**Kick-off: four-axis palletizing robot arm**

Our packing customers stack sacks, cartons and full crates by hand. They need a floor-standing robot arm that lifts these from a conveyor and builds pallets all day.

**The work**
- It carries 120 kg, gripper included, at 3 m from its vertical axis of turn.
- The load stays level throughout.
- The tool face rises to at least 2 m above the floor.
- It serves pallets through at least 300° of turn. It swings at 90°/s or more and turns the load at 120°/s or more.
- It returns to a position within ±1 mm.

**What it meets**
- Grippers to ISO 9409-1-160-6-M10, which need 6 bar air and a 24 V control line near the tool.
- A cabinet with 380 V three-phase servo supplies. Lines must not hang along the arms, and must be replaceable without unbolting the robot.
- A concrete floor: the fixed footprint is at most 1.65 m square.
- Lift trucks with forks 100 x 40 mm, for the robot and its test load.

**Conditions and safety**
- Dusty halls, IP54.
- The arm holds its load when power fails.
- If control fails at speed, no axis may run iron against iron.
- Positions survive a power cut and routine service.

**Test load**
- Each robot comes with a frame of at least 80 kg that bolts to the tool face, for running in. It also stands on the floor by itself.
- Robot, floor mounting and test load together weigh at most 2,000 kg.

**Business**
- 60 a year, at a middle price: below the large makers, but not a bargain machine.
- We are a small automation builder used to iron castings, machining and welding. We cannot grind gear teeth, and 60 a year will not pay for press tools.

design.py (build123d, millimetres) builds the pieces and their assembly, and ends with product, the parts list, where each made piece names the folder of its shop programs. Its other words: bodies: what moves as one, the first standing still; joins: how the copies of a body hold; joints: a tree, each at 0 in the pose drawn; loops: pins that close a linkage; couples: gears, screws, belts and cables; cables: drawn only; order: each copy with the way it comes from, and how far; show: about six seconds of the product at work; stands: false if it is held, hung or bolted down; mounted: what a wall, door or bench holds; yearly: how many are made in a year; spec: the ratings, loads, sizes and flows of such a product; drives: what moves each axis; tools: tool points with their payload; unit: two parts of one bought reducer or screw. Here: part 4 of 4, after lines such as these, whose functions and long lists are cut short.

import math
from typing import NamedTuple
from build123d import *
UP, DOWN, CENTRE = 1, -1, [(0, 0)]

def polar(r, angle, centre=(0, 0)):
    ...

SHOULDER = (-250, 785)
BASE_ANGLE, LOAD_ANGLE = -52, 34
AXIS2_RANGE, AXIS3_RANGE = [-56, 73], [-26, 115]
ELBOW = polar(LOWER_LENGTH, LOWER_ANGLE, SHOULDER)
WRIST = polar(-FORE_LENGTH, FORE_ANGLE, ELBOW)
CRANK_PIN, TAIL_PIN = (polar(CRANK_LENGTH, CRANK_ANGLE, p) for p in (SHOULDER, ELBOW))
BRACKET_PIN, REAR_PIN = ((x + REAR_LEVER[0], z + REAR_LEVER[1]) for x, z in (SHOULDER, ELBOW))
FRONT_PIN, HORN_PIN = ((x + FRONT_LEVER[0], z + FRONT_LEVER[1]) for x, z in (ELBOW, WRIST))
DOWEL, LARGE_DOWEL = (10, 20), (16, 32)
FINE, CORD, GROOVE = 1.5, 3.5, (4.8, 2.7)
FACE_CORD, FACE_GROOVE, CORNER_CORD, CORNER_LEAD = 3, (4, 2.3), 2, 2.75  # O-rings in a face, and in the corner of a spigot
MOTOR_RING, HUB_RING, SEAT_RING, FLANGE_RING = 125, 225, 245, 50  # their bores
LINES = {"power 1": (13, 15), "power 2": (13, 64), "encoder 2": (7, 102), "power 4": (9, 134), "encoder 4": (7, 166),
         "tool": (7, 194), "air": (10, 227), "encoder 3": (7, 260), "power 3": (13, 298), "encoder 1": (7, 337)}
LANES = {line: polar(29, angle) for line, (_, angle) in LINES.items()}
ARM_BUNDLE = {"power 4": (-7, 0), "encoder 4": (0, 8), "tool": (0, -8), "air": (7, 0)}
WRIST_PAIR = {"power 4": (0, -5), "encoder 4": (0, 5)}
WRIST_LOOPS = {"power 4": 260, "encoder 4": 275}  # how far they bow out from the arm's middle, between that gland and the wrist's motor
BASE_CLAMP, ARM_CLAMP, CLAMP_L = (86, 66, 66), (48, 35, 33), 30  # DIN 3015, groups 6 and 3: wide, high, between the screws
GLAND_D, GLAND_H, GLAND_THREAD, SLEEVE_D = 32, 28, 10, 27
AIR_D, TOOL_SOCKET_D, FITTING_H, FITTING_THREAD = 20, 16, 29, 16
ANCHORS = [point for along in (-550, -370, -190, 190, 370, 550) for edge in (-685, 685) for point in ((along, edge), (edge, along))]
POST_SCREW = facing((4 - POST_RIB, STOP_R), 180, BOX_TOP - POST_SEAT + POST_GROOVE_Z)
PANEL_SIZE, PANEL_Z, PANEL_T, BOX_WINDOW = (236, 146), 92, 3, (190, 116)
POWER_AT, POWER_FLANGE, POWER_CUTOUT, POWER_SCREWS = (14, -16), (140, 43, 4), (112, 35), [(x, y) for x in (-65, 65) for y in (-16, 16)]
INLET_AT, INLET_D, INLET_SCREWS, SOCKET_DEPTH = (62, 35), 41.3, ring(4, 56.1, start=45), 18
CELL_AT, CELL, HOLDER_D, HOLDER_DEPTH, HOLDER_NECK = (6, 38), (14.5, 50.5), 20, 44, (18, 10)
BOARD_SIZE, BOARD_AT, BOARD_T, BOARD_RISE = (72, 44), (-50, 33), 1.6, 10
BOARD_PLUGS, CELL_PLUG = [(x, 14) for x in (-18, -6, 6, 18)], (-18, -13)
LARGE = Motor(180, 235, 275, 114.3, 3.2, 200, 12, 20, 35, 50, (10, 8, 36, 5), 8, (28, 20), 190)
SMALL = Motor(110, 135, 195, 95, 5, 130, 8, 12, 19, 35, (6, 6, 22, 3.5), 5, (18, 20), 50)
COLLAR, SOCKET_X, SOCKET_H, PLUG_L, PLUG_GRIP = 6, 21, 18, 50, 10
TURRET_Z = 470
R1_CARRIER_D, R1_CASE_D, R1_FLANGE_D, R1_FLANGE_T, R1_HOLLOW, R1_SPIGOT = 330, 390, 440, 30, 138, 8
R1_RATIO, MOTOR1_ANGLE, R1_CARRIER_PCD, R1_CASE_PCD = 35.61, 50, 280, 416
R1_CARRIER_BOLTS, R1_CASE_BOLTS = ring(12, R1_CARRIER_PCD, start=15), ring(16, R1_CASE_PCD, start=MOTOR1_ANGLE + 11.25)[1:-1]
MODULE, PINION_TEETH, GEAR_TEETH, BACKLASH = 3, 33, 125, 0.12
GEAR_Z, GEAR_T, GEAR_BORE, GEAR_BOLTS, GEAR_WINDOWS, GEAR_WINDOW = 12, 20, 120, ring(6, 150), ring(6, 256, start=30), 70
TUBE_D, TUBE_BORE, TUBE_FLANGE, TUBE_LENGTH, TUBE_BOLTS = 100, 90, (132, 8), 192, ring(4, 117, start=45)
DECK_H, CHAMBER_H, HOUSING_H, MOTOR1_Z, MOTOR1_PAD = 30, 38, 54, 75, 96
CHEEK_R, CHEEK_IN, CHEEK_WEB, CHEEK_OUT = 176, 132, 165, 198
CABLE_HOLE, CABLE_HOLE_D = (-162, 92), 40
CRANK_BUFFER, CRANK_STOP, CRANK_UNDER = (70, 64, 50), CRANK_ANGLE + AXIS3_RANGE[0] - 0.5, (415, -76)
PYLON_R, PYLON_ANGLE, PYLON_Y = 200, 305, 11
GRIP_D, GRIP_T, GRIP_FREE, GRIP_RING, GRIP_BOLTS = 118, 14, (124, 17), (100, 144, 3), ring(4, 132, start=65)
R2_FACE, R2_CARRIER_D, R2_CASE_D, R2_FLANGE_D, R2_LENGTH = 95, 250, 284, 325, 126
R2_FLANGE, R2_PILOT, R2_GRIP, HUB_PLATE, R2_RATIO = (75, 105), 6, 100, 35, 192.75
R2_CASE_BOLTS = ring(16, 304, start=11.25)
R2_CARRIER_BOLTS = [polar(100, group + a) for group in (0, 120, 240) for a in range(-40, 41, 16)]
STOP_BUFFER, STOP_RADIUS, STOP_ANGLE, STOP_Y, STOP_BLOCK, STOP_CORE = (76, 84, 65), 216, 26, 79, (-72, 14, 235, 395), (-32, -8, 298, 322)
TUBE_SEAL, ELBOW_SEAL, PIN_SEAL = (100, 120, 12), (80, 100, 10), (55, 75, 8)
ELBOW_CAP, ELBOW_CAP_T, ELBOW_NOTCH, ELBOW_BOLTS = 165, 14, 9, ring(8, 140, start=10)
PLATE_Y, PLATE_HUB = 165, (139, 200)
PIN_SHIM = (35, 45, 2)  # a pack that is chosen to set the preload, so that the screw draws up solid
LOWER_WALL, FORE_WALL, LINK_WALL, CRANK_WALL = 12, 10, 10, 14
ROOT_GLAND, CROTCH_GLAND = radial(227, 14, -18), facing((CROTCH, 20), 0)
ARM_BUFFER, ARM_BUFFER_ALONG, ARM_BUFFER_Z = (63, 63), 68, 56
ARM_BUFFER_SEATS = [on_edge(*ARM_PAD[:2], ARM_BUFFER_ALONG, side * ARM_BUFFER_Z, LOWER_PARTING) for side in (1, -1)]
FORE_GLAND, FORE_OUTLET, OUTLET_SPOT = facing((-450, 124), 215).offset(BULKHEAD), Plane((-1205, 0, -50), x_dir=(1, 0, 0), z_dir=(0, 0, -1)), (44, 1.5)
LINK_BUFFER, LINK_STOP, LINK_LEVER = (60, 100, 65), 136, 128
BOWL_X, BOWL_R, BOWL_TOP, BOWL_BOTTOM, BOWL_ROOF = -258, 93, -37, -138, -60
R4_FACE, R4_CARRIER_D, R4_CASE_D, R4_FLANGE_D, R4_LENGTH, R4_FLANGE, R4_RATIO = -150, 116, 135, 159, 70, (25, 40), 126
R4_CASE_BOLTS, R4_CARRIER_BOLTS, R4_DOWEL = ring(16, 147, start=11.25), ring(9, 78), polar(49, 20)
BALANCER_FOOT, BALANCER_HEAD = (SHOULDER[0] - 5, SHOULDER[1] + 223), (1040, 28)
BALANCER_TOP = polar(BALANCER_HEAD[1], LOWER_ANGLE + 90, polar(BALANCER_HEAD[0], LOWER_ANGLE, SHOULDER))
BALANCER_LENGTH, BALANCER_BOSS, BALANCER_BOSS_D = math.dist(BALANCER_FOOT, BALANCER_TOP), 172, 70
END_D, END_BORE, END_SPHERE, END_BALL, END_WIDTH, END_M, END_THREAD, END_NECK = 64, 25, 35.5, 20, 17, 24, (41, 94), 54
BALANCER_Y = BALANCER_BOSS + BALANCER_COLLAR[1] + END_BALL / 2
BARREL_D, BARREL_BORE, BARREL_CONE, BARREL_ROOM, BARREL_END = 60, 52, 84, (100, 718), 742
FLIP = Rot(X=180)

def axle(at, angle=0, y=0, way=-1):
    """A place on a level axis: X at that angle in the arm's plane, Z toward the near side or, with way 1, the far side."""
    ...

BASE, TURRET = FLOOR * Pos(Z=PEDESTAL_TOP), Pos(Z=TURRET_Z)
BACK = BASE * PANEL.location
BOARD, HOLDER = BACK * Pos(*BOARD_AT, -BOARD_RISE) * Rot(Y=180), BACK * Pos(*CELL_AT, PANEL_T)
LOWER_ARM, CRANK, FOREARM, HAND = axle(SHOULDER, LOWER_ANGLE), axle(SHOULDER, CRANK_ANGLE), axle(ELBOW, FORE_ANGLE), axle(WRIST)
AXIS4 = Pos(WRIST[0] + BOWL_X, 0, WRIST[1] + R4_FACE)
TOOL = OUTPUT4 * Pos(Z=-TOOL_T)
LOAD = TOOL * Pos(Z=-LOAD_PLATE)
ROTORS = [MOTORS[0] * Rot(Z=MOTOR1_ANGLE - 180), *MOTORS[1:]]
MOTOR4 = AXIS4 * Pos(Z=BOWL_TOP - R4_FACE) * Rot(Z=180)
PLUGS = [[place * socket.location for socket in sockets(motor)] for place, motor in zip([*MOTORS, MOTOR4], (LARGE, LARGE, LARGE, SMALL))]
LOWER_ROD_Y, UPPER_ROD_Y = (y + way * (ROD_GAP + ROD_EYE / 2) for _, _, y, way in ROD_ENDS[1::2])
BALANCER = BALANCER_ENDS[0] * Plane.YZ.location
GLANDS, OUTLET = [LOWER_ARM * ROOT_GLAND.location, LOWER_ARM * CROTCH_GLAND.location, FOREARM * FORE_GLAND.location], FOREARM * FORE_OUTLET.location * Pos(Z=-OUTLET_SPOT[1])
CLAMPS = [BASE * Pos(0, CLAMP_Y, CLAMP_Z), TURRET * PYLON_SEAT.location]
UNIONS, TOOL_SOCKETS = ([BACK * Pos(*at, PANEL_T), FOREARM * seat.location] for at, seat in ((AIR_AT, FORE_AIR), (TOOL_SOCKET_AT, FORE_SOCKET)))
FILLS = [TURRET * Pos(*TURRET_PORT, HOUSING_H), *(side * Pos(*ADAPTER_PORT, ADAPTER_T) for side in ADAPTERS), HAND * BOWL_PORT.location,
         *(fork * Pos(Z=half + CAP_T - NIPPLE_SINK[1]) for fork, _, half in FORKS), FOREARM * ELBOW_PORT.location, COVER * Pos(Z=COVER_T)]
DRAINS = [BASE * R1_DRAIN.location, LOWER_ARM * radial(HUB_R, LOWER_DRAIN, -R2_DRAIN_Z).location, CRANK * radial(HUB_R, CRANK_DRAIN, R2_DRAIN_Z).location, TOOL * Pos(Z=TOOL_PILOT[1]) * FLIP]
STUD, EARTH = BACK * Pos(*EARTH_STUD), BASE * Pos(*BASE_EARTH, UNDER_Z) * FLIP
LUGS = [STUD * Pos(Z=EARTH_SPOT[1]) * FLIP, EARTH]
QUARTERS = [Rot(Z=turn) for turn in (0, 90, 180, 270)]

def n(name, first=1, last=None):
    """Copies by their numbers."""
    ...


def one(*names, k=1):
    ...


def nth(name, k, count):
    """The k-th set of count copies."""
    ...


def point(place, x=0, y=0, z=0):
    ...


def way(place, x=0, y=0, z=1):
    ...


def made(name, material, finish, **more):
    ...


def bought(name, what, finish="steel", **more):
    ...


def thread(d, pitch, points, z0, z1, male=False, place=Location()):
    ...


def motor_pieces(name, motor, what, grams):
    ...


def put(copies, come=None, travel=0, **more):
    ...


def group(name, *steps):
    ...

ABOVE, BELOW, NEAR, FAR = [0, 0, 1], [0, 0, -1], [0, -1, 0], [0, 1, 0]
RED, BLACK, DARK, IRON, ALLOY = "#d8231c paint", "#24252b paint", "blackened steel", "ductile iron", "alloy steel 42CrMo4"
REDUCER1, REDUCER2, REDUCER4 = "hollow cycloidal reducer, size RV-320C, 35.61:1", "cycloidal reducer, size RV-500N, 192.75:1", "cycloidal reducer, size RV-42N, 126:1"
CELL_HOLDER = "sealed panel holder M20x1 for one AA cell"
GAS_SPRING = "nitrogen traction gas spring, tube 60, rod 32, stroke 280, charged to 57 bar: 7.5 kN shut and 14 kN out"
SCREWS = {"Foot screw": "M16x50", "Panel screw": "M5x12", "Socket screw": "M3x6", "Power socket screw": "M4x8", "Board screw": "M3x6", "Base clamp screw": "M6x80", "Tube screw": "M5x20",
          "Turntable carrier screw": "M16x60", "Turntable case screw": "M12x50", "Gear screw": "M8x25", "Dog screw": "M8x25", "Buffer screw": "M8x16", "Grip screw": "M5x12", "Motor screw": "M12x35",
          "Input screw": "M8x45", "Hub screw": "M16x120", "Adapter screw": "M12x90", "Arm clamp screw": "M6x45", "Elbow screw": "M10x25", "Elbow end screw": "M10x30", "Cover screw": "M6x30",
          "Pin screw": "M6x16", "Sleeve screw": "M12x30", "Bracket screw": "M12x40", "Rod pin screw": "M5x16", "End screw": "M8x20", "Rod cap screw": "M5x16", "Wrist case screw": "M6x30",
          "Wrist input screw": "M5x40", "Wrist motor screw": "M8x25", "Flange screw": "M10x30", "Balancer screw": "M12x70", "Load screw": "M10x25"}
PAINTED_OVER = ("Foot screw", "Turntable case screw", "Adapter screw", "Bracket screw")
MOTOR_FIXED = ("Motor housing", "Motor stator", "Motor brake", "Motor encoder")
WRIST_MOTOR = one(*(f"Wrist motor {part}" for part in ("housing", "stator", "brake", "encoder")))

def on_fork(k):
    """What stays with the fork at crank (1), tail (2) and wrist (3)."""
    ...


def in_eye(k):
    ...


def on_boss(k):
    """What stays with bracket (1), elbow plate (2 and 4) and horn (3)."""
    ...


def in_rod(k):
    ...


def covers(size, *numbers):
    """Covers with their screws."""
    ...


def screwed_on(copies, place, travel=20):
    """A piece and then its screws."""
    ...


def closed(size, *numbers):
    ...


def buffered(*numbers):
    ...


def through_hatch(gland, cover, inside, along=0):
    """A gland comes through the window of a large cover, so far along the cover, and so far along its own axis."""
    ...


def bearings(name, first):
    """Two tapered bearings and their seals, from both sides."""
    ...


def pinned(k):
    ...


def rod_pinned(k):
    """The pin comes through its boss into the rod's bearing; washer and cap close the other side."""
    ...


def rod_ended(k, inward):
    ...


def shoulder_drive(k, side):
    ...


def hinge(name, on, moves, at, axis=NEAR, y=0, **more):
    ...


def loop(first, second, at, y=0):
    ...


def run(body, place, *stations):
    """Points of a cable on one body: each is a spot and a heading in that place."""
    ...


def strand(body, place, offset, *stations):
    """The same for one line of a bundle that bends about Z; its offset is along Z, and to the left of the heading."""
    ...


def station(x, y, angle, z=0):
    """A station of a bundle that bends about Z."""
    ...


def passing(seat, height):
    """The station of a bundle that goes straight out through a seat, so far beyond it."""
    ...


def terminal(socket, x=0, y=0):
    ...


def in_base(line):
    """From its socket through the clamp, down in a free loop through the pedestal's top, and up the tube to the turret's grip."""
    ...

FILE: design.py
def off_grip(line, angle, bend):
    """A line leaves the grip in a quarter circle."""
    return run("turret", TURRET, ((*polar(bend, angle, LANES[line]), HOUSING_H + GRIP_T + bend), (*polar(1, angle), 0)))


def over_shoulder(offset):
    """Straight through the second axis, from the clamp on the pylon to the gland in the lower arm's root."""
    clamp = station(*polar(PYLON_R - CLAMP_L / 2, PYLON_ANGLE), PYLON_ANGLE + 180, -PYLON_Y)
    return strand("turret", axle(SHOULDER), offset, clamp) + strand("lower arm", LOWER_ARM, offset, passing(ROOT_GLAND, -GLAND_THREAD))


def over_elbow(offset):
    """From the gland in the fork past the boss's neck, and in a bow through the arch to its bulkhead."""
    bow = [station(*at) for at in ((-73, -32, 114), (-121, 91, 117), (-273, 200, 178))]
    return strand("lower arm", LOWER_ARM, offset, passing(CROTCH_GLAND, GLAND_H)) + strand("forearm", FOREARM, offset, *bow, passing(FORE_GLAND, -GLAND_THREAD))


def in_arms(line):
    offset = ARM_BUNDLE[line]
    clamp = station(*polar(PYLON_R + CLAMP_L / 2, PYLON_ANGLE), PYLON_ANGLE + 180, -PYLON_Y)
    lower_arm = [passing(ROOT_GLAND, GLAND_H), passing(CROTCH_GLAND, -30)]
    forearm = [passing(FORE_GLAND, GLAND_H), station(-560, 84, 182), station(-760, 58, 193), station(-1090, -2, 186)]
    return (off_grip(line, 172, 36) + strand("turret", axle(SHOULDER), offset, clamp) + over_shoulder(offset) + strand("lower arm", LOWER_ARM, offset, *lower_arm)
            + over_elbow(offset) + strand("forearm", FOREARM, offset, *forearm))


def to_motor(axis, signal):
    line, plug = f"{('power', 'encoder')[signal]} {axis}", PLUGS[axis - 1][signal]
    if axis == 1:
        z = 100 - 14 * signal
        middle = off_grip(line, 72 - 14 * signal, 40 - 16 * signal) + run("turret", TURRET, ((47, 150, z), (0, 1, 0)), ((47 + 10 * signal, 300, z + 25), (0, 1, 0.4)), ((100, 430 - 40 * signal, 210), (1, 0, 0.8)))
    elif axis == 2:
        z = 114 - 16 * signal
        middle = off_grip(line, 85, 40 - 14 * signal) + run("turret", TURRET, ((31, 150, z), (0, 1, 0)), ((31, 245, z), (0, 1, 0)), ((point(plug)[0] + 60, 405, z - 22), (-1, 0.6, 0)))
    elif axis == 3:
        x, z = CABLE_HOLE[0] - 5, CABLE_HOLE[1] + 3 - 11 * signal
        middle = off_grip(line, 250 - 20 * signal, 40 - 14 * signal)
        middle += run("turret", TURRET, ((-95, -104, z + 4), (-1, 0, 0)), ((x, 5 - CHEEK_WEB, z), (0, -1, 0)), ((x, -215, z), (0, -1, 0)), ((point(plug)[0] + 15, -370, z - 7), (-0.3, -1, 0)))
    else:
        x, y = sum(point(HAND.inverse() * end)[0] for end in (OUTLET, plug)) / 2, WRIST_PAIR[line][1]
        middle = in_arms(line) + run("forearm", OUTLET, ((32, y, -FORE_WALL - 32), (-1, 0, 0)), ((0, y, -FORE_WALL), (0, 0, 1)), ((0, y, GLAND_H), (0, 0, 1)))
        middle += run("wrist", HAND, ((x, BOWL_TOP + SMALL.socket_z - y, -WRIST_LOOPS[line]), (-1, 0, 0)))
    return cable(line, middle + run("wrist" if axis == 4 else "turret", plug, ((0, 0, PLUG_L), (0, 0, -1))))


def to_tool(line, fitting, *stations):
    return cable(line, in_arms(line) + run("forearm", FOREARM, *stations) + run("forearm", fitting, ((0, 0, -FITTING_THREAD), (0, 0, 1))))


def cable(line, beyond):
    return {"d": LINES[line][0], "finish": "black rubber", "through": in_base(line) + beyond}


def wire(d, finish, start, *stations):
    """From a socket to a terminal nearby; each station has its own place."""
    return {"d": d, "finish": finish, "through": start + [stop for place, *station in stations for stop in run("ground", place, station)]}


product = {
    "name": "Four-axis palletizing robot",
    "yearly": 60,
    "pieces": {
        **made("Floor plate", "mild steel S235", "#4a4c55 paint"), **made("Pedestal wall", "mild steel S235", BLACK), **made("Gusset", "mild steel S235", BLACK), **made("Pedestal top", "mild steel S235", BLACK),
        **{name: piece for part in ("Base", "Turret", "Motor adapter", "Rod bracket", "Lower arm", "Crank", "Forearm", "Rear link", "Elbow plate", "Lower rod", "Upper rod", "Wrist body") for name, piece in made(part, IRON, RED).items()},
        **{name: piece for part in ("Connector panel", "Clamp shelf", "Grip ring", "Large cover", "Small cover") for name, piece in made(part, "mild steel S235", RED).items()},
        **made("Encoder board", "FR4", "green"), **made("Cable tube", "steel C45", DARK), **made("Centre gear", ALLOY, "steel"), **made("Pinion", ALLOY, "steel"),
        **made("Elbow shaft", ALLOY, "#dcdcd0 zinc steel"), **made("Elbow sleeve", ALLOY, DARK), **made("Elbow washer", "steel C45", DARK), **made("Elbow cover", "steel C45", DARK),
        **made("Elbow spacer", "steel C45", "steel"), **made("Plate spacer", "steel C45", "steel"),
        **made("Link pin", ALLOY, DARK), **made("Link sleeve", ALLOY, DARK), **made("Wrist pin", ALLOY, "zinc steel"), **made("Wrist sleeve", ALLOY, "zinc steel"),
        **made("Rod pin", ALLOY, DARK), **made("Long rod pin", ALLOY, DARK), **made("Rod cap", "steel C45", DARK), **made("End washer", "steel C45", DARK), **made("Tool flange", "steel C45", DARK),
        **made("Stop post", "structural steel S355", RED), **made("Stop dog", ALLOY, RED), **made("Balancer pin", ALLOY, DARK), **made("Balancer cap", "steel C45", DARK),
        **{name: piece for part in ("Load plate", "Load leg", "Load rail", "Load tie") for name, piece in made(part, "mild steel S235", "#33353c paint").items()},
        **{name: {"bought": f"ISO4762 {size}", "finish": RED if name in PAINTED_OVER else DARK} for name, size in SCREWS.items()},
        **bought("Large cover screw", "ISO7380 M5x10", RED), **bought("Small cover screw", "ISO7380 M5x10", RED), **bought("Post screw", "ISO4026 M8x20", DARK),
        **bought("Cell holder", CELL_HOLDER, "black plastic", grams=12, threads=thread(HOLDER_D, 1, CENTRE, 0, -8, True) + thread(HOLDER_NECK[0], 1, CENTRE, 3, HOLDER_NECK[1], True)),
        **bought("Cell cap", f"screw cap of the {CELL_HOLDER}", "black plastic", grams=4, threads=thread(HOLDER_NECK[0], 1, CENTRE, 3, HOLDER_NECK[1])), **bought("Cell", "primary cell ER14505 (AA), 3.6 V", "green plastic", grams=18),
        **bought("Anchor", "wedge anchor M16x180 with washer and nut", "zinc steel", grams=140), **bought("Dowel", "ISO2338 {}x{}".format(*DOWEL)), **bought("Large dowel", "ISO2338 {}x{}".format(*LARGE_DOWEL)),
        **bought("Diamond pin", "diamond dowel pin {}x{}, shank n6, hardened and ground".format(*LARGE_DOWEL)), **bought("Small diamond pin", "diamond dowel pin {}x{}, shank n6, hardened and ground".format(*DOWEL)),
        **bought("Panel socket", "keyed box socket MS3102A28-21, 37 contacts of 13 A", "zinc", grams=90),
        **bought("Power socket", "keyed bulkhead socket Han-Modular 24 B, 500 V: ten contacts of 70 A, six of 16 A and earth", "grey paint", grams=450),
        **bought("Tool socket", "keyed panel socket M16, 12 poles, 3 A, with cap", "nickel", grams=35, threads=thread(TOOL_SOCKET_D, 1, CENTRE, 0, -FITTING_THREAD, True)),
        **bought("Air union", "push-in bulkhead union M20x1 for hose 10, 10 bar", "nickel", grams=60, threads=thread(AIR_D, 1, CENTRE, 0, -FITTING_THREAD, True)),
        **bought("Earth screw", "ISO4762 M5x12", "zinc steel"), **bought("Toothed washer", "serrated lock washer DIN 6798 A 5.3", "zinc steel", grams=0.3),
        **bought("Earth lug", "ring terminal M5 for 6 mm2", "tin", grams=0.5), **bought("Earth nut", "ISO4032 M5", "zinc steel"), **bought("Lock nut", "ISO4035 M24x2", "zinc steel"),
        **bought("Standoff", "hexagon spacer M3x10, male and female", "brass", grams=2, threads=thread(3, 0.5, CENTRE, 0, -PANEL_T, True) + thread(3, 0.5, CENTRE, BOARD_RISE, BOARD_RISE - 7)),
        **bought("Pin shim", "shim ring DIN 988 {}x{}x{}".format(*PIN_SHIM), grams=10),
        **{name: {"bought": "polyurethane buffer block {}x{}x{}, 95 Shore A, on a steel back".format(*size), "finish": finish, "grams": grams}
           for name, size, finish, grams in (("Stop buffer", STOP_BUFFER, "red plastic", 690), ("Crank buffer", CRANK_BUFFER, "black plastic", 400), ("Link buffer", LINK_BUFFER, "red plastic", 640))},
        **bought("Arm buffer", "polyurethane buffer {}x{}, 95 Shore A, with stud M10".format(*ARM_BUFFER), "red plastic", grams=225, threads=thread(10, 1.5, CENTRE, 0, -12, True)),
        **bought("Post buffer", "polyurethane buffer sleeve 36x50x30, 90 Shore A", "red plastic", material="TPU", grams=35),
        **bought("Turntable case", REDUCER1, RED, grams=29000), **bought("Turntable carrier", REDUCER1, grams=50500, threads=thread(16, 2, R1_CARRIER_BOLTS, 0, 32)),
        **bought("Turntable input", REDUCER1, grams=3000, threads=thread(8, 1.25, GEAR_BOLTS, GEAR_Z, 0)),
        **bought("Shoulder case", REDUCER2, DARK, grams=17000), **bought("Shoulder carrier", REDUCER2, grams=40200), **bought("Shoulder input", REDUCER2, grams=800),
        **bought("Wrist case", REDUCER4, DARK, grams=2000), **bought("Wrist carrier", REDUCER4, grams=4300, threads=thread(10, 1.5, R4_CARRIER_BOLTS, 0, 20)), **bought("Wrist input", REDUCER4, grams=200),
        **motor_pieces("Motor", LARGE, "AC servo motor 380 V 5.5 kW, 35 N m at 1500 rpm, 88 N m and 3000 rpm at most, with 24 V brake, absolute encoder and PTC thermistor", (7500, 11000, 3500, 300, 7700)),
        **motor_pieces("Wrist motor", SMALL, "AC servo motor 380 V 1.5 kW, 5 N m at 3000 rpm, 15 N m at most, with 24 V brake, absolute encoder and PTC thermistor", (1900, 2300, 700, 200, 1600)),
        **bought("Motor key", "parallel key DIN 6885 A 10x8x36", grams=21), **bought("Wrist motor key", "parallel key DIN 6885 A 6x6x22", grams=6),
        **bought("Power plug", "keyed circular plug M28, 6 poles, 60 A peak", "black plastic", grams=120, threads=thread(LARGE.sockets[0], FINE, CENTRE, 0, PLUG_GRIP)),
        **bought("Small plug", "keyed and screened circular plug M20, 9 poles, for an encoder", "black plastic", grams=60, threads=thread(LARGE.sockets[1], FINE, CENTRE, 0, PLUG_GRIP)),
        **bought("Wrist power plug", "keyed circular plug M18, 6 poles, 630 V, 20 A", "black plastic", grams=50, threads=thread(SMALL.sockets[0], FINE, CENTRE, 0, PLUG_GRIP)),
        **{name: {"bought": f"ORING {seat - 6}x{CORD}", "finish": "black rubber", "material": "rubber NBR"} for name, seat in (("Turntable O-ring", R1_CASE_D), ("Shoulder O-ring", R2_CASE_D), ("Wrist O-ring", R4_CASE_D), ("Tube O-ring", TUBE_D))},
        **{name: {"bought": f"ORING {bore}x{cord}", "finish": "black rubber", "material": "rubber NBR"}
           for name, bore, cord in (("Seat O-ring", SEAT_RING, FACE_CORD), ("Hub O-ring", HUB_RING, FACE_CORD), ("Motor O-ring", MOTOR_RING, FACE_CORD), ("Flange O-ring", FLANGE_RING, FACE_CORD), ("Wrist motor O-ring", SMALL.spigot, CORNER_CORD))},
        **{name: {"bought": "radial lip seal DIN 3760 {}x{}x{}".format(*size), "finish": "black rubber", "material": "rubber NBR", "grams": grams} for name, size, grams in (("Tube seal", TUBE_SEAL, 60), ("Elbow seal", ELBOW_SEAL, 45), ("Pin seal", PIN_SEAL, 28))},
        **bought("Gear bearing inner", "ball bearing 61820", grams=170), **bought("Gear bearing outer", "ball bearing 61820", grams=140),
        **bought("Elbow cone", "tapered roller bearing 32914", grams=310), **bought("Elbow cup", "tapered roller bearing 32914", grams=180),
        **bought("Pin cone", "tapered roller bearing 32009", grams=220), **bought("Pin cup", "tapered roller bearing 32009", grams=120),
        **bought("Rod bearing inner", "double-row ball bearing 3206-2RS", grams=120), **bought("Rod bearing outer", "double-row ball bearing 3206-2RS", grams=170),
        **bought("Rod end housing", "rod end SA 25 C", RED, grams=490, threads=thread(END_M, 2, CENTRE, *END_THREAD, True, Plane.YZ.location)), **bought("Rod end ball", "rod end SA 25 C", grams=70),
        **bought("Balancer barrel", GAS_SPRING, RED, grams=4400, threads=thread(END_M, 2, CENTRE, END_NECK, END_THREAD[1] + 2)),
        **bought("Piston rod", GAS_SPRING, "chrome", grams=4200, threads=thread(END_M, 2, CENTRE, BALANCER_LENGTH - END_NECK, BALANCER_LENGTH - END_THREAD[1] - 2)),
        **bought("Balancer washer", "heavy washer DIN 6340 13x35x5", "zinc steel", grams=32), **bought("Grease nipple", "grease nipple DIN 71412 A M10x1", "zinc steel", grams=7, threads=thread(10, 1, CENTRE, 0, -6, True)),
        **bought("Grease plug", "taper plug DIN 906 M10x1", "zinc steel", grams=4, threads=thread(10, 1, CENTRE, 0, -8, True)),
        **bought("Cable grip", "slit sealing insert {}x{}, punched for ten lines".format(*GRIP_FREE), "black rubber", material="rubber NBR", grams=180),
        **bought("Base clamp", "cable clamp DIN 3015 group 6 with cover plate and an insert for ten lines", "black plastic", grams=190),
        **bought("Arm clamp", "cable clamp DIN 3015 group 3 with cover plate and an insert for four lines", "black plastic", grams=70),
        **{name: {"bought": f"split cable gland M32x1.5 for {count} lines", "finish": "black plastic", "grams": 40, "threads": thread(GLAND_D, FINE, CENTRE, 0, -GLAND_THREAD, True)} for name, count in (("Cable gland", "four"), ("Outlet gland", "two"))},
        **bought("Grommet", "slit cable grommet 32x40x33", "black rubber", material="rubber NBR", grams=20), **bought("Base grommet", "slit cable grommet 82x90x18", "black rubber", material="rubber NBR", grams=30),
    },
    "bodies": {
        "ground": one("Floor plate", "Base"),
        "turret": one("Turret", "Turntable case", "Turntable O-ring", "Tube seal", "Stop dog", "Dog screw", "Crank buffer", "Arm clamp", "Grommet", "Cable grip", "Grip ring", "Rod bracket", "Rod end ball", "Balancer pin", "Balancer cap", "Balancer screw")
        + [copy for name in (*MOTOR_FIXED, "Motor O-ring", "Power plug", "Small plug", "Grease nipple") for copy in n(name, 1, 3)] + [copy for name in ("Shoulder case", "Shoulder O-ring", "Motor adapter", "Dowel") for copy in n(name, 1, 2)]
        + n("Stop buffer", 1, 2) + n("Buffer screw", 1, 6) + n("Arm clamp screw", 1, 2) + covers("Small", 1)
        + n("Turntable case screw", 1, len(R1_CASE_BOLTS)) + one("Small diamond pin") + n("Grip screw", 1, 4) + n("Motor screw", 1, 12) + n("Adapter screw", 1, 2 * len(R2_CASE_BOLTS)) + n("Bracket screw", 1, 4) + on_boss(1),
        "centre gear": one("Turntable input", "Centre gear", "Gear bearing outer") + n("Gear screw", 1, len(GEAR_BOLTS)),
        "rotor 1": one("Motor rotor", "Motor key", "Pinion") + one("End washer", "End screw", k=5),
        "rotor 2": one("Motor rotor", "Motor key", k=2) + one("Shoulder input", "Input screw"),
        "rotor 3": one("Motor rotor", "Motor key", k=3) + one("Shoulder input", "Input screw", k=2),
        "lower arm": one("Lower arm", "Shoulder carrier", "Hub O-ring", "Elbow shaft", "Elbow sleeve", "Elbow spacer", "Plate spacer", "Elbow washer", "Balancer washer") + n("Arm buffer", 1, 2)
        + nth("Hub screw", 1, len(R2_CARRIER_BOLTS)) + n("Diamond pin", 3) + n("Cable gland", 1, 2) + covers("Large", 1, 2) + n("Elbow screw", 1, len(ELBOW_BOLTS)) + n("Elbow cone", 1, 4) + n("Elbow end screw", 1, 3)
        + one("Grease plug", "Rod end ball", "Balancer pin", "Balancer screw", k=2),
        "crank": one("Crank", "Link buffer") + n("Buffer screw", 7, 8) + one("Shoulder carrier", "Hub O-ring", k=2) + nth("Hub screw", 2, len(R2_CARRIER_BOLTS)) + n("Diamond pin", 4) + n("Grease plug", 3) + on_fork(1),
        "forearm": one("Forearm", "Outlet gland") + one("Air union", "Tool socket", k=2) + n("Cable gland", 3) + covers("Large", 3, 4) + covers("Small", 2) + n("Grease nipple", 8) + n("Elbow cup", 1, 2) + n("Elbow seal", 1, 2) + on_fork(2) + in_eye(3),
        "rear link": one("Rear link") + covers("Small", 3, 4) + in_eye(1) + in_eye(2),
        "elbow plate": one("Elbow plate", "Elbow cover") + n("Elbow cup", 3, 4) + n("Elbow seal", 3) + n("Cover screw", 1, 4) + n("Grease nipple", 9) + on_boss(2) + on_boss(4),
        "lower rod": one("Lower rod") + in_rod(1) + in_rod(2),
        "upper rod": one("Upper rod") + in_rod(3) + in_rod(4),
        "wrist": one("Wrist body", "Wrist case", "Wrist O-ring", "Wrist motor O-ring", "Wrist power plug") + one("Grease nipple", "Small plug", k=4) + WRIST_MOTOR + n("Wrist case screw", 1, len(R4_CASE_BOLTS)) + n("Wrist motor screw", 1, 4) + on_fork(3) + on_boss(3),
        "rotor 4": one("Wrist motor rotor", "Wrist motor key", "Wrist input", "Wrist input screw"),
        "flange": one("Tool flange", "Flange O-ring", "Wrist carrier", "Load plate") + n("Flange screw", 1, len(R4_CARRIER_BOLTS)) + n("Load screw", 1, 6) + n("Dowel", 3, 4) + n("Grease plug", 4) + n("Load leg", 1, 4) + n("Load rail", 1, 4) + n("Load tie", 1, 4),
        "balancer barrel": one("Balancer barrel", "Rod end housing", "Lock nut"),
        "balancer rod": one("Piston rod") + one("Rod end housing", "Lock nut", k=2),
    },
    # All welds are MAG fillet welds.
    "joins": [
        *([copy, other, "weld"] for copy in n("Pedestal wall", 1, 4) for other in one("Floor plate", "Pedestal top")),
        *([f"Gusset-{k}", other, "weld"] for k in range(1, 5) for other in ("Floor plate-1", f"Pedestal wall-{k % 4 + 1}")),
        ["Clamp shelf-1", "Connector panel-1", "weld"],
        *([copy, "Load plate-1", "weld"] for copy in n("Load leg", 1, 4)),
        *([f"{name}-{k}", f"Load leg-{leg}", "weld"] for name in ("Load rail", "Load tie") for k in range(1, 5) for leg in (k, k % 4 + 1)),
        *([copy, seat, "press"] for seat, copies in {
            "Pedestal top-1": one("Large dowel", "Diamond pin"), "Base-1": n("Diamond pin", 2) + n("Base grommet"), "Lower arm-1": n("Diamond pin", 3), "Crank-1": n("Diamond pin", 4),
            "Turret-1": one("Tube seal", "Cable grip") + n("Dowel", 1, 2) + one("Small diamond pin") + n("Grommet"), "Centre gear-1": one("Gear bearing outer"), "Stop post-1": one("Post buffer"),
            "Forearm-1": n("Elbow cup", 1, 2) + n("Elbow seal", 1, 2) + in_eye(3), "Elbow plate-1": n("Elbow cup", 3, 4) + n("Elbow seal", 3), "Rear link-1": in_eye(1) + in_eye(2),
            "Lower rod-1": n("Rod bearing outer", 1, 2), "Upper rod-1": n("Rod bearing outer", 3, 4), "Tool flange-1": n("Dowel", 3, 4),
            # These O-rings are only stretched into their grooves
            "Cable tube-1": one("Tube O-ring"), "Turntable case-1": one("Turntable O-ring"), "Shoulder case-1": n("Shoulder O-ring", 1), "Shoulder case-2": n("Shoulder O-ring", 2), "Wrist case-1": one("Wrist O-ring"),
        }.items() for copy in copies),
    ],
    "joints": [
        hinge("axis 1", "ground", "turret", (0, TURRET_Z), ABOVE, range=[-132, 208]),
        # The controller also keeps 25 to 155 degrees between the arms, so each of these two has its whole range only as the other follows
        hinge("axis 2", "turret", "lower arm", SHOULDER, y=R2_FACE, range=AXIS2_RANGE, after={"axis 3": 14}),
        hinge("axis 3", "turret", "crank", SHOULDER, y=-R2_FACE, range=AXIS3_RANGE, after={"axis 2": 44}),
        hinge("elbow", "lower arm", "forearm", ELBOW),
        hinge("crank pin", "crank", "rear link", CRANK_PIN),
        hinge("plate pivot", "lower arm", "elbow plate", ELBOW, y=PLATE_Y),
        hinge("bracket pin", "turret", "lower rod", BRACKET_PIN, y=LOWER_ROD_Y),
        hinge("wrist pivot", "forearm", "wrist", WRIST),
        hinge("front pin", "elbow plate", "upper rod", FRONT_PIN, y=UPPER_ROD_Y),
        hinge("axis 4", "wrist", "flange", point(AXIS4), ABOVE, range=[-360 - LOAD_ANGLE, 360 - LOAD_ANGLE]),
        hinge("centre gear", "turret", "centre gear", (0, TURRET_Z), ABOVE),
        *(hinge(f"rotor {k + 1}", "turret", f"rotor {k + 1}", point(place), way(place)) for k, place in enumerate(ROTORS)),
        hinge("rotor 4", "wrist", "rotor 4", point(MOTOR4), ABOVE),
        hinge("balancer pivot", "turret", "balancer barrel", BALANCER_FOOT, y=-BALANCER_Y),
        {"name": "balancer stroke", "type": "slide", "on": "balancer barrel", "moves": "balancer rod", "at": point(BALANCER, z=BARREL_END), "axis": way(BALANCER), "range": [-12, 268]},
    ],
    "loops": [loop("rear link", "forearm", TAIL_PIN), loop("lower rod", "elbow plate", REAR_PIN, LOWER_ROD_Y), loop("upper rod", "wrist", HORN_PIN, UPPER_ROD_Y), loop("balancer rod", "lower arm", BALANCER_TOP, -BALANCER_Y)],
    "couples": [
        {"follows": "centre gear", "drive": "axis 1", "ratio": -R1_RATIO, "between": one("Turntable input", "Turntable carrier"), "unit": True},
        {"follows": "rotor 1", "drive": "centre gear", "ratio": -GEAR_TEETH / PINION_TEETH, "between": one("Pinion", "Centre gear")},
        {"follows": "rotor 2", "drive": "axis 2", "ratio": -R2_RATIO, "between": one("Shoulder input", "Shoulder carrier"), "unit": True},
        {"follows": "rotor 3", "drive": "axis 3", "ratio": R2_RATIO, "between": one("Shoulder input", "Shoulder carrier", k=2), "unit": True},
        {"follows": "rotor 4", "drive": "axis 4", "ratio": R4_RATIO, "between": one("Wrist input", "Wrist carrier"), "unit": True},
    ],
    # The reducers set these ratings; each motor gives more through its ratio at 80 % efficiency.
    "drives": [
        {"joint": "axis 1", "by": one("Motor stator", "Motor rotor"), "rated": 3136, "peak": 7840, "speed": 100, "brake": True},
        {"joint": "axis 2", "by": one("Motor stator", "Motor rotor", k=2), "rated": 4900, "peak": 12250, "speed": 90, "brake": True},
        {"joint": "axis 3", "by": one("Motor stator", "Motor rotor", k=3), "rated": 4900, "peak": 12250, "speed": 90, "brake": True},
        {"joint": "axis 4", "by": one("Wrist motor stator", "Wrist motor rotor"), "rated": 412, "peak": 1029, "speed": 140, "brake": True},
    ],
    "tools": [{"on": "Tool flange-1", "at": point(TOOL), "payload_kg": 120}],
    # Rails, all from the cabinet through the base's panel:
    #   380 V three-phase from servo drives 1 to 3, 21 A rated and 55 A peak: nine 70 A contacts of the power socket, and power cables 1 to 3 (4 x 4 mm2) to the large motors
    #   380 V three-phase from servo drive 4, 4.5 A rated and 13 A peak: three 16 A contacts of the power socket, and power cable 4 (4 x 1 mm2) to the wrist motor
    #   earth: from the power socket's frame by a 6 mm2 wire each to bare faces of base and panel, and by a core of each power cable to its motor and the casting under it
    #   24 V 4 A from the brake relays: eight contacts of the signal socket, and a pair in each power cable to its motor's brake
    #   5 V 0.15 A from each drive's encoder port: seven contacts of the signal socket (supply, data, thermistor, screen), and that axis's screened encoder cable, in one length
    #   3.6 V from the cell in the panel, by two wires to the encoder board and its capacitor, then behind a diode and two resistors for each axis: a lead to a pair of each encoder cable keeps its count of turns
    #   24 V 2 A and signals from the controller's outputs and inputs, and air at 6 bar: tool sockets and air unions, from the panel to the top of the forearm, where a gripper plugs in
    # The cabinet holds the fuses and the safety relay of stop buttons and fence: it cuts all four drives, and the brakes close. Each drive trips on its motor's thermistor.
    # All lines are robot cable or hose for 360 degrees of twist a metre and bends of 7.5 diameters. They hang untied and free for 0.87 m between the base's clamp and the turret's grip,
    # where the first axis's 170 degrees each way make 195 a metre; the same loop lets the panel out by 150 with its clamp.
    # Over the shoulder (0.40 m) and the elbow (0.71 m) the wrist's lines bend freely in a woven sleeve, and keep a radius of 110, or 11 diameters, through both ranges.
    # Over the wrist's pivot the motor's two lines bow out in free loops on the far side.
    # Brake pairs and earth cores fan out behind the sockets, which is not drawn
    "cables": [
        *(to_motor(axis, signal) for axis in range(1, 5) for signal in (0, 1)), to_tool("tool", TOOL_SOCKETS[1], ((-1135, 4, -2), (-1, -0.25, 0.2)), ((-1200, -2, 12), (-1, 0, 0))), to_tool("air", UNIONS[1]),
        *({"d": SLEEVE_D, "finish": "black fabric", "through": free_span((0, 0))} for free_span in (over_shoulder, over_elbow)),
        *(wire(2.5, "red plastic", terminal(INLET_AT, *polar(17, 125 + 14 * k)), (BOARD, (x / 2 - 50, y + 2 - k, 46 + 5 * k), (1, 0, 0)), (BOARD, (x, y, BOARD_T), (0, 0, -1))) for k, (x, y) in enumerate(BOARD_PLUGS)),
        *(wire(1.5, finish, run("ground", HOLDER, ((2 * side, 0, -HOLDER_DEPTH), (0, 0, -1))), (BOARD, (-38, -4, 48 + 2 * side), (2, -1, 0)), (BOARD, (CELL_PLUG[0] + 2 * side, CELL_PLUG[1], BOARD_T), (0, 0, -1)))
          for side, finish in ((-1, "red plastic"), (1, "black plastic"))),
        wire(4, "yellow plastic", terminal(POWER_AT, -50, 10), (BACK, (-10, 10, -38), (1, 0.4, 0)), (LUGS[0], (0, 7, 0.5), (0, 0, -1))),
        wire(4, "yellow plastic", terminal(POWER_AT, 50, 10), (BASE, (-95, 250, 40), (0, -1, 0)), (BASE, (-65, 195, 55), (1, 0, 0.4)), (EARTH, (0, 5, 2.5), (0, -1, -0.2))),
    ],
    "order": [
        put(one("Floor plate")), *(put([copy], ABOVE, 130) for copy in n("Pedestal wall", 1, 4)), put(n("Gusset", 1, 4), ABOVE, 130), put(one("Pedestal top"), ABOVE, 40), put(n("Anchor", 1, len(ANCHORS)), ABOVE, 80), put(one("Large dowel", "Diamond pin"), ABOVE, 30),
        group("turntable",
              put(one("Turret")), put(one("Tube seal"), BELOW, 70), put(one("Stop dog", "Small diamond pin"), BELOW, 50), put(one("Dog screw"), ABOVE, 50), put(one("Grommet"), NEAR, 80), *closed("Small", 1),
              put(one("Grease nipple", "Motor O-ring"), ABOVE, 30), *buffered(1, 2, 3),
              group("reducer 1", put(one("Turntable case", "Turntable carrier", "Turntable input")), put(one("Turntable O-ring"), ABOVE, 30), put(one("Centre gear"), ABOVE, 30), put(n("Gear screw", 1, len(GEAR_BOLTS)), ABOVE, 40),
                    put(one("Gear bearing outer", "Gear bearing inner"), ABOVE, 30)),
              put(["@reducer 1"], BELOW, 60), put(n("Turntable case screw", 1, len(R1_CASE_BOLTS)), BELOW, 60),
              group("base", put(one("Base")), group("tube", put(one("Cable tube")), put(one("Tube O-ring"), BELOW, 20)), put(["@tube"], ABOVE, 40), put(n("Tube screw", 1, 4), ABOVE, 30),
                    put(one("Seat O-ring"), ABOVE, 210), put(n("Diamond pin", 2), ABOVE, 30), put(one("Grease plug"), way(DRAINS[0]), 20),
                    put(one("Stop post"), ABOVE, 100), put(one("Post screw"), way(BASE * POST_SCREW.location), 30), put(one("Post buffer"), ABOVE, 40), put(one("Base grommet"), BELOW, 160)),
              put(["@base"], BELOW, 220), put(n("Turntable carrier screw", 1, len(R1_CARRIER_BOLTS)), BELOW, 210),
              *(put([copy], BELOW, 120) for copy in one("Earth lug", "Toothed washer", "Earth screw", k=2)),
              *(put([copy], path=[[0, 0, 90], [350, 0, 0]]) for copy in one("Cable grip", "Grip ring")), put(n("Grip screw", 1, 4), ABOVE, 30), *screwed_on(one("Arm clamp") + n("Arm clamp screw", 1, 2), CLAMPS[1], 55)),
        put(["@turntable"], ABOVE, 100), *(put(nth("Foot screw", k, 4), path=[[0, 0, 60], [300 * v for v in way(BASE, x, y, 0)]]) for k, (x, y) in enumerate(((1, 1), (1, -1), (-1, -1), (-1, 1)), 1)),
        group("motor 1", put(one(*MOTOR_FIXED, "Motor rotor")), put(one("Motor key"), way(ROTORS[0], 1, 0, 0), 15), put(one("Pinion"), BELOW, 60), put(n("End washer", 5), BELOW, 20), put(n("End screw", 5), BELOW, 35)),
        put(["@motor 1"], ABOVE, 80), put(nth("Motor screw", 1, 4), ABOVE, 45), put(one("Power plug", "Small plug"), FAR, 20),
        group("crank", put(one("Crank")), *buffered(4), put(n("Diamond pin", 4), NEAR, 30), put(n("Grease plug", 3), way(DRAINS[2]), 20)), put(["@crank"], ABOVE, 450), *shoulder_drive(2, NEAR),

        group("lower arm", put(one("Lower arm")), put(n("Diamond pin", 3), FAR, 30), put(n("Grease plug", 2), way(DRAINS[1]), 20),
              *(put(n("Arm buffer", k), way(LOWER_ARM * seat.location), 20) for k, seat in enumerate(ARM_BUFFER_SEATS, 1)), through_hatch(1, 1, 130), put(n("Cable gland", 2), way(GLANDS[1]), 20)),
        put(["@lower arm"], path=[[-120, 0, 0], [-200, 0, 450]]), *shoulder_drive(1, FAR),
        group("forearm", put(one("Forearm")), *bearings("Elbow", 1)[:2], put(one("Elbow spacer"), FAR, 150), *bearings("Elbow", 1)[2:], *bearings("Pin", 5), put(n("Grease nipple", 8), way(FILLS[7]), 20), *closed("Small", 2),
              through_hatch(3, 4, 15, 55), put(one("Outlet gland"), FAR, 20), put(one("Air union", "Tool socket", k=2), way(UNIONS[1]), 25)),
        put(["@forearm"], ABOVE, 200), put(one("Elbow shaft"), NEAR, 360), put(n("Elbow screw", 1, len(ELBOW_BOLTS)), NEAR, 40), put(one("Elbow sleeve"), FAR, 140),
        group("elbow plate", put(one("Elbow plate")), *bearings("Elbow", 3)[:2]), put(["@elbow plate"], FAR, 80), put(one("Plate spacer"), FAR, 40), bearings("Elbow", 3)[2],
        put(one("Elbow washer"), FAR, 20), put(n("Elbow end screw", 1, 3), FAR, 40), put(one("Elbow cover"), FAR, 30), put(n("Cover screw", 1, 4) + n("Grease nipple", 9), FAR, 40),
        group("rear link", put(one("Rear link")), *closed("Small", 3, 4), *bearings("Pin", 1), *bearings("Pin", 3)), put(["@rear link"], way(CRANK, 1, 0.15, 0), 300), *pinned(1), *pinned(2),
        put(n("Dowel", 1, 2), FAR, 25), put(one("Rod bracket"), FAR, 60), put(n("Bracket screw", 1, 4), FAR, 50),
        group("lower rod", put(one("Lower rod")), *(put(one("Rod bearing outer", "Rod bearing inner", k=k), FAR, 40) for k in (1, 2))), put(["@lower rod"], FAR, 60), *rod_pinned(1), *rod_pinned(2),
        group("wrist",
              put(one("Wrist body")), put(n("Grease nipple", 4), way(FILLS[3]), 20),
              group("reducer 4", put(one("Wrist case", "Wrist carrier")), put(one("Wrist O-ring"), ABOVE, 30)), put(["@reducer 4"], BELOW, 80), put(n("Wrist case screw", 1, len(R4_CASE_BOLTS)), BELOW, 50),
              group("flange", put(one("Tool flange")), put(n("Dowel", 4) + one("Flange O-ring"), ABOVE, 25), put(n("Dowel", 3) + n("Grease plug", 4), BELOW, 25)),
              put(["@flange"], BELOW, 20), put(n("Flange screw", 1, len(R4_CARRIER_BOLTS)), BELOW, 60)),
        put(["@wrist"], [-1, 0, 0], 150), *pinned(3),
        group("upper rod", put(one("Upper rod")), put(one("Rod bearing outer", "Rod bearing inner", k=3), FAR, 40), put(one("Rod bearing outer", "Rod bearing inner", k=4), NEAR, 40)),
        put(["@upper rod"], ABOVE, 150), *rod_pinned(3), *rod_pinned(4),
        group("motor 4", put([*WRIST_MOTOR, "Wrist motor rotor-1"]), put(one("Wrist motor O-ring"), BELOW, 50), put(one("Wrist motor key"), way(MOTOR4, 1, 0, 0), 10), put(one("Wrist input"), BELOW, 60), put(one("Wrist input screw"), BELOW, 50)),
        put(["@motor 4"], path=[[0, 0, 65], [0, -200, 0]]), put(n("Wrist motor screw", 1, 4), ABOVE, 30), put(n("Small plug", 4) + one("Wrist power plug"), FAR, 30),
        group("balancer", put(one("Balancer barrel", "Piston rod")), *rod_ended(1, BALANCER), *rod_ended(2, BALANCER * FLIP)),
        put(n("Balancer pin", 1, 2), NEAR, 25), put(["@balancer"], NEAR, 100), put(one("Balancer cap", "Balancer washer"), NEAR, 20), put(n("Balancer screw", 1, 2), NEAR, 80),
        group("panel", put(one("Connector panel")), put(one("Clamp shelf"), way(BOARD), 20), put(one("Cell holder"), way(BACK), 50), put(one("Panel socket", "Power socket", "Tool socket", "Air union"), way(BACK), 30), put(n("Socket screw", 1, 4) + n("Power socket screw", 1, 4), way(BACK), 35),
              put(n("Toothed washer", 3), way(BACK), 20), put(one("Earth screw"), way(BACK), 20), *(put([copy], way(BOARD), 15) for copy in one("Earth lug", "Toothed washer", "Earth nut")),
              put(n("Standoff", 1, 4), way(BOARD), 10), put(one("Encoder board"), way(BOARD), 15), put(n("Board screw", 1, 4), way(BOARD), 15),
              *screwed_on(one("Base clamp") + n("Base clamp screw", 1, 2), CLAMPS[0], 90)),
        put(["@panel"], way(BACK), 150), put(n("Panel screw", 1, 4), way(BACK), 20), put(one("Cell"), way(BACK), 60), put(one("Cell cap"), way(BACK), 20), *closed("Large", 1, 2, 3, 4),
        group("load", put(one("Load plate")), put(n("Load leg", 1, 4), BELOW, 50), *(put([f"{name}-{k + 1}"], way(LOAD * turn, 0, 1, 0), 120) for name in ("Load rail", "Load tie") for k, turn in enumerate(QUARTERS))),
        put(["@load"], BELOW, 40), put(n("Load screw", 1, 6), BELOW, 40),
    ],
    "show": [
        {"move": {"axis 2": 26, "axis 3": 46}, "seconds": 1.2},
        {"move": {"axis 2": -8, "axis 3": 10}, "seconds": 1},
        {"move": {"axis 1": 100, "axis 4": -90}, "seconds": 1.3},
        {"move": {"axis 2": 42, "axis 3": 30}, "seconds": 1},
        {"move": {"axis 2": -10, "axis 3": -25}, "seconds": 1},
        {"move": {"axis 1": 0, "axis 2": 0, "axis 3": 0, "axis 4": 0}, "seconds": 1.3},
    ],
    "stands": False,
    "mounted": one("Floor plate") + n("Anchor", 1, len(ANCHORS)),
    # Foot, covers, panel and sockets are bedded in sealant that stays soft, which is not drawn
    "spec": {"grams": 1675000, "volts": 380, "ip": 54, "mates": [["Tool flange-1", "PCD 160"]]},
}
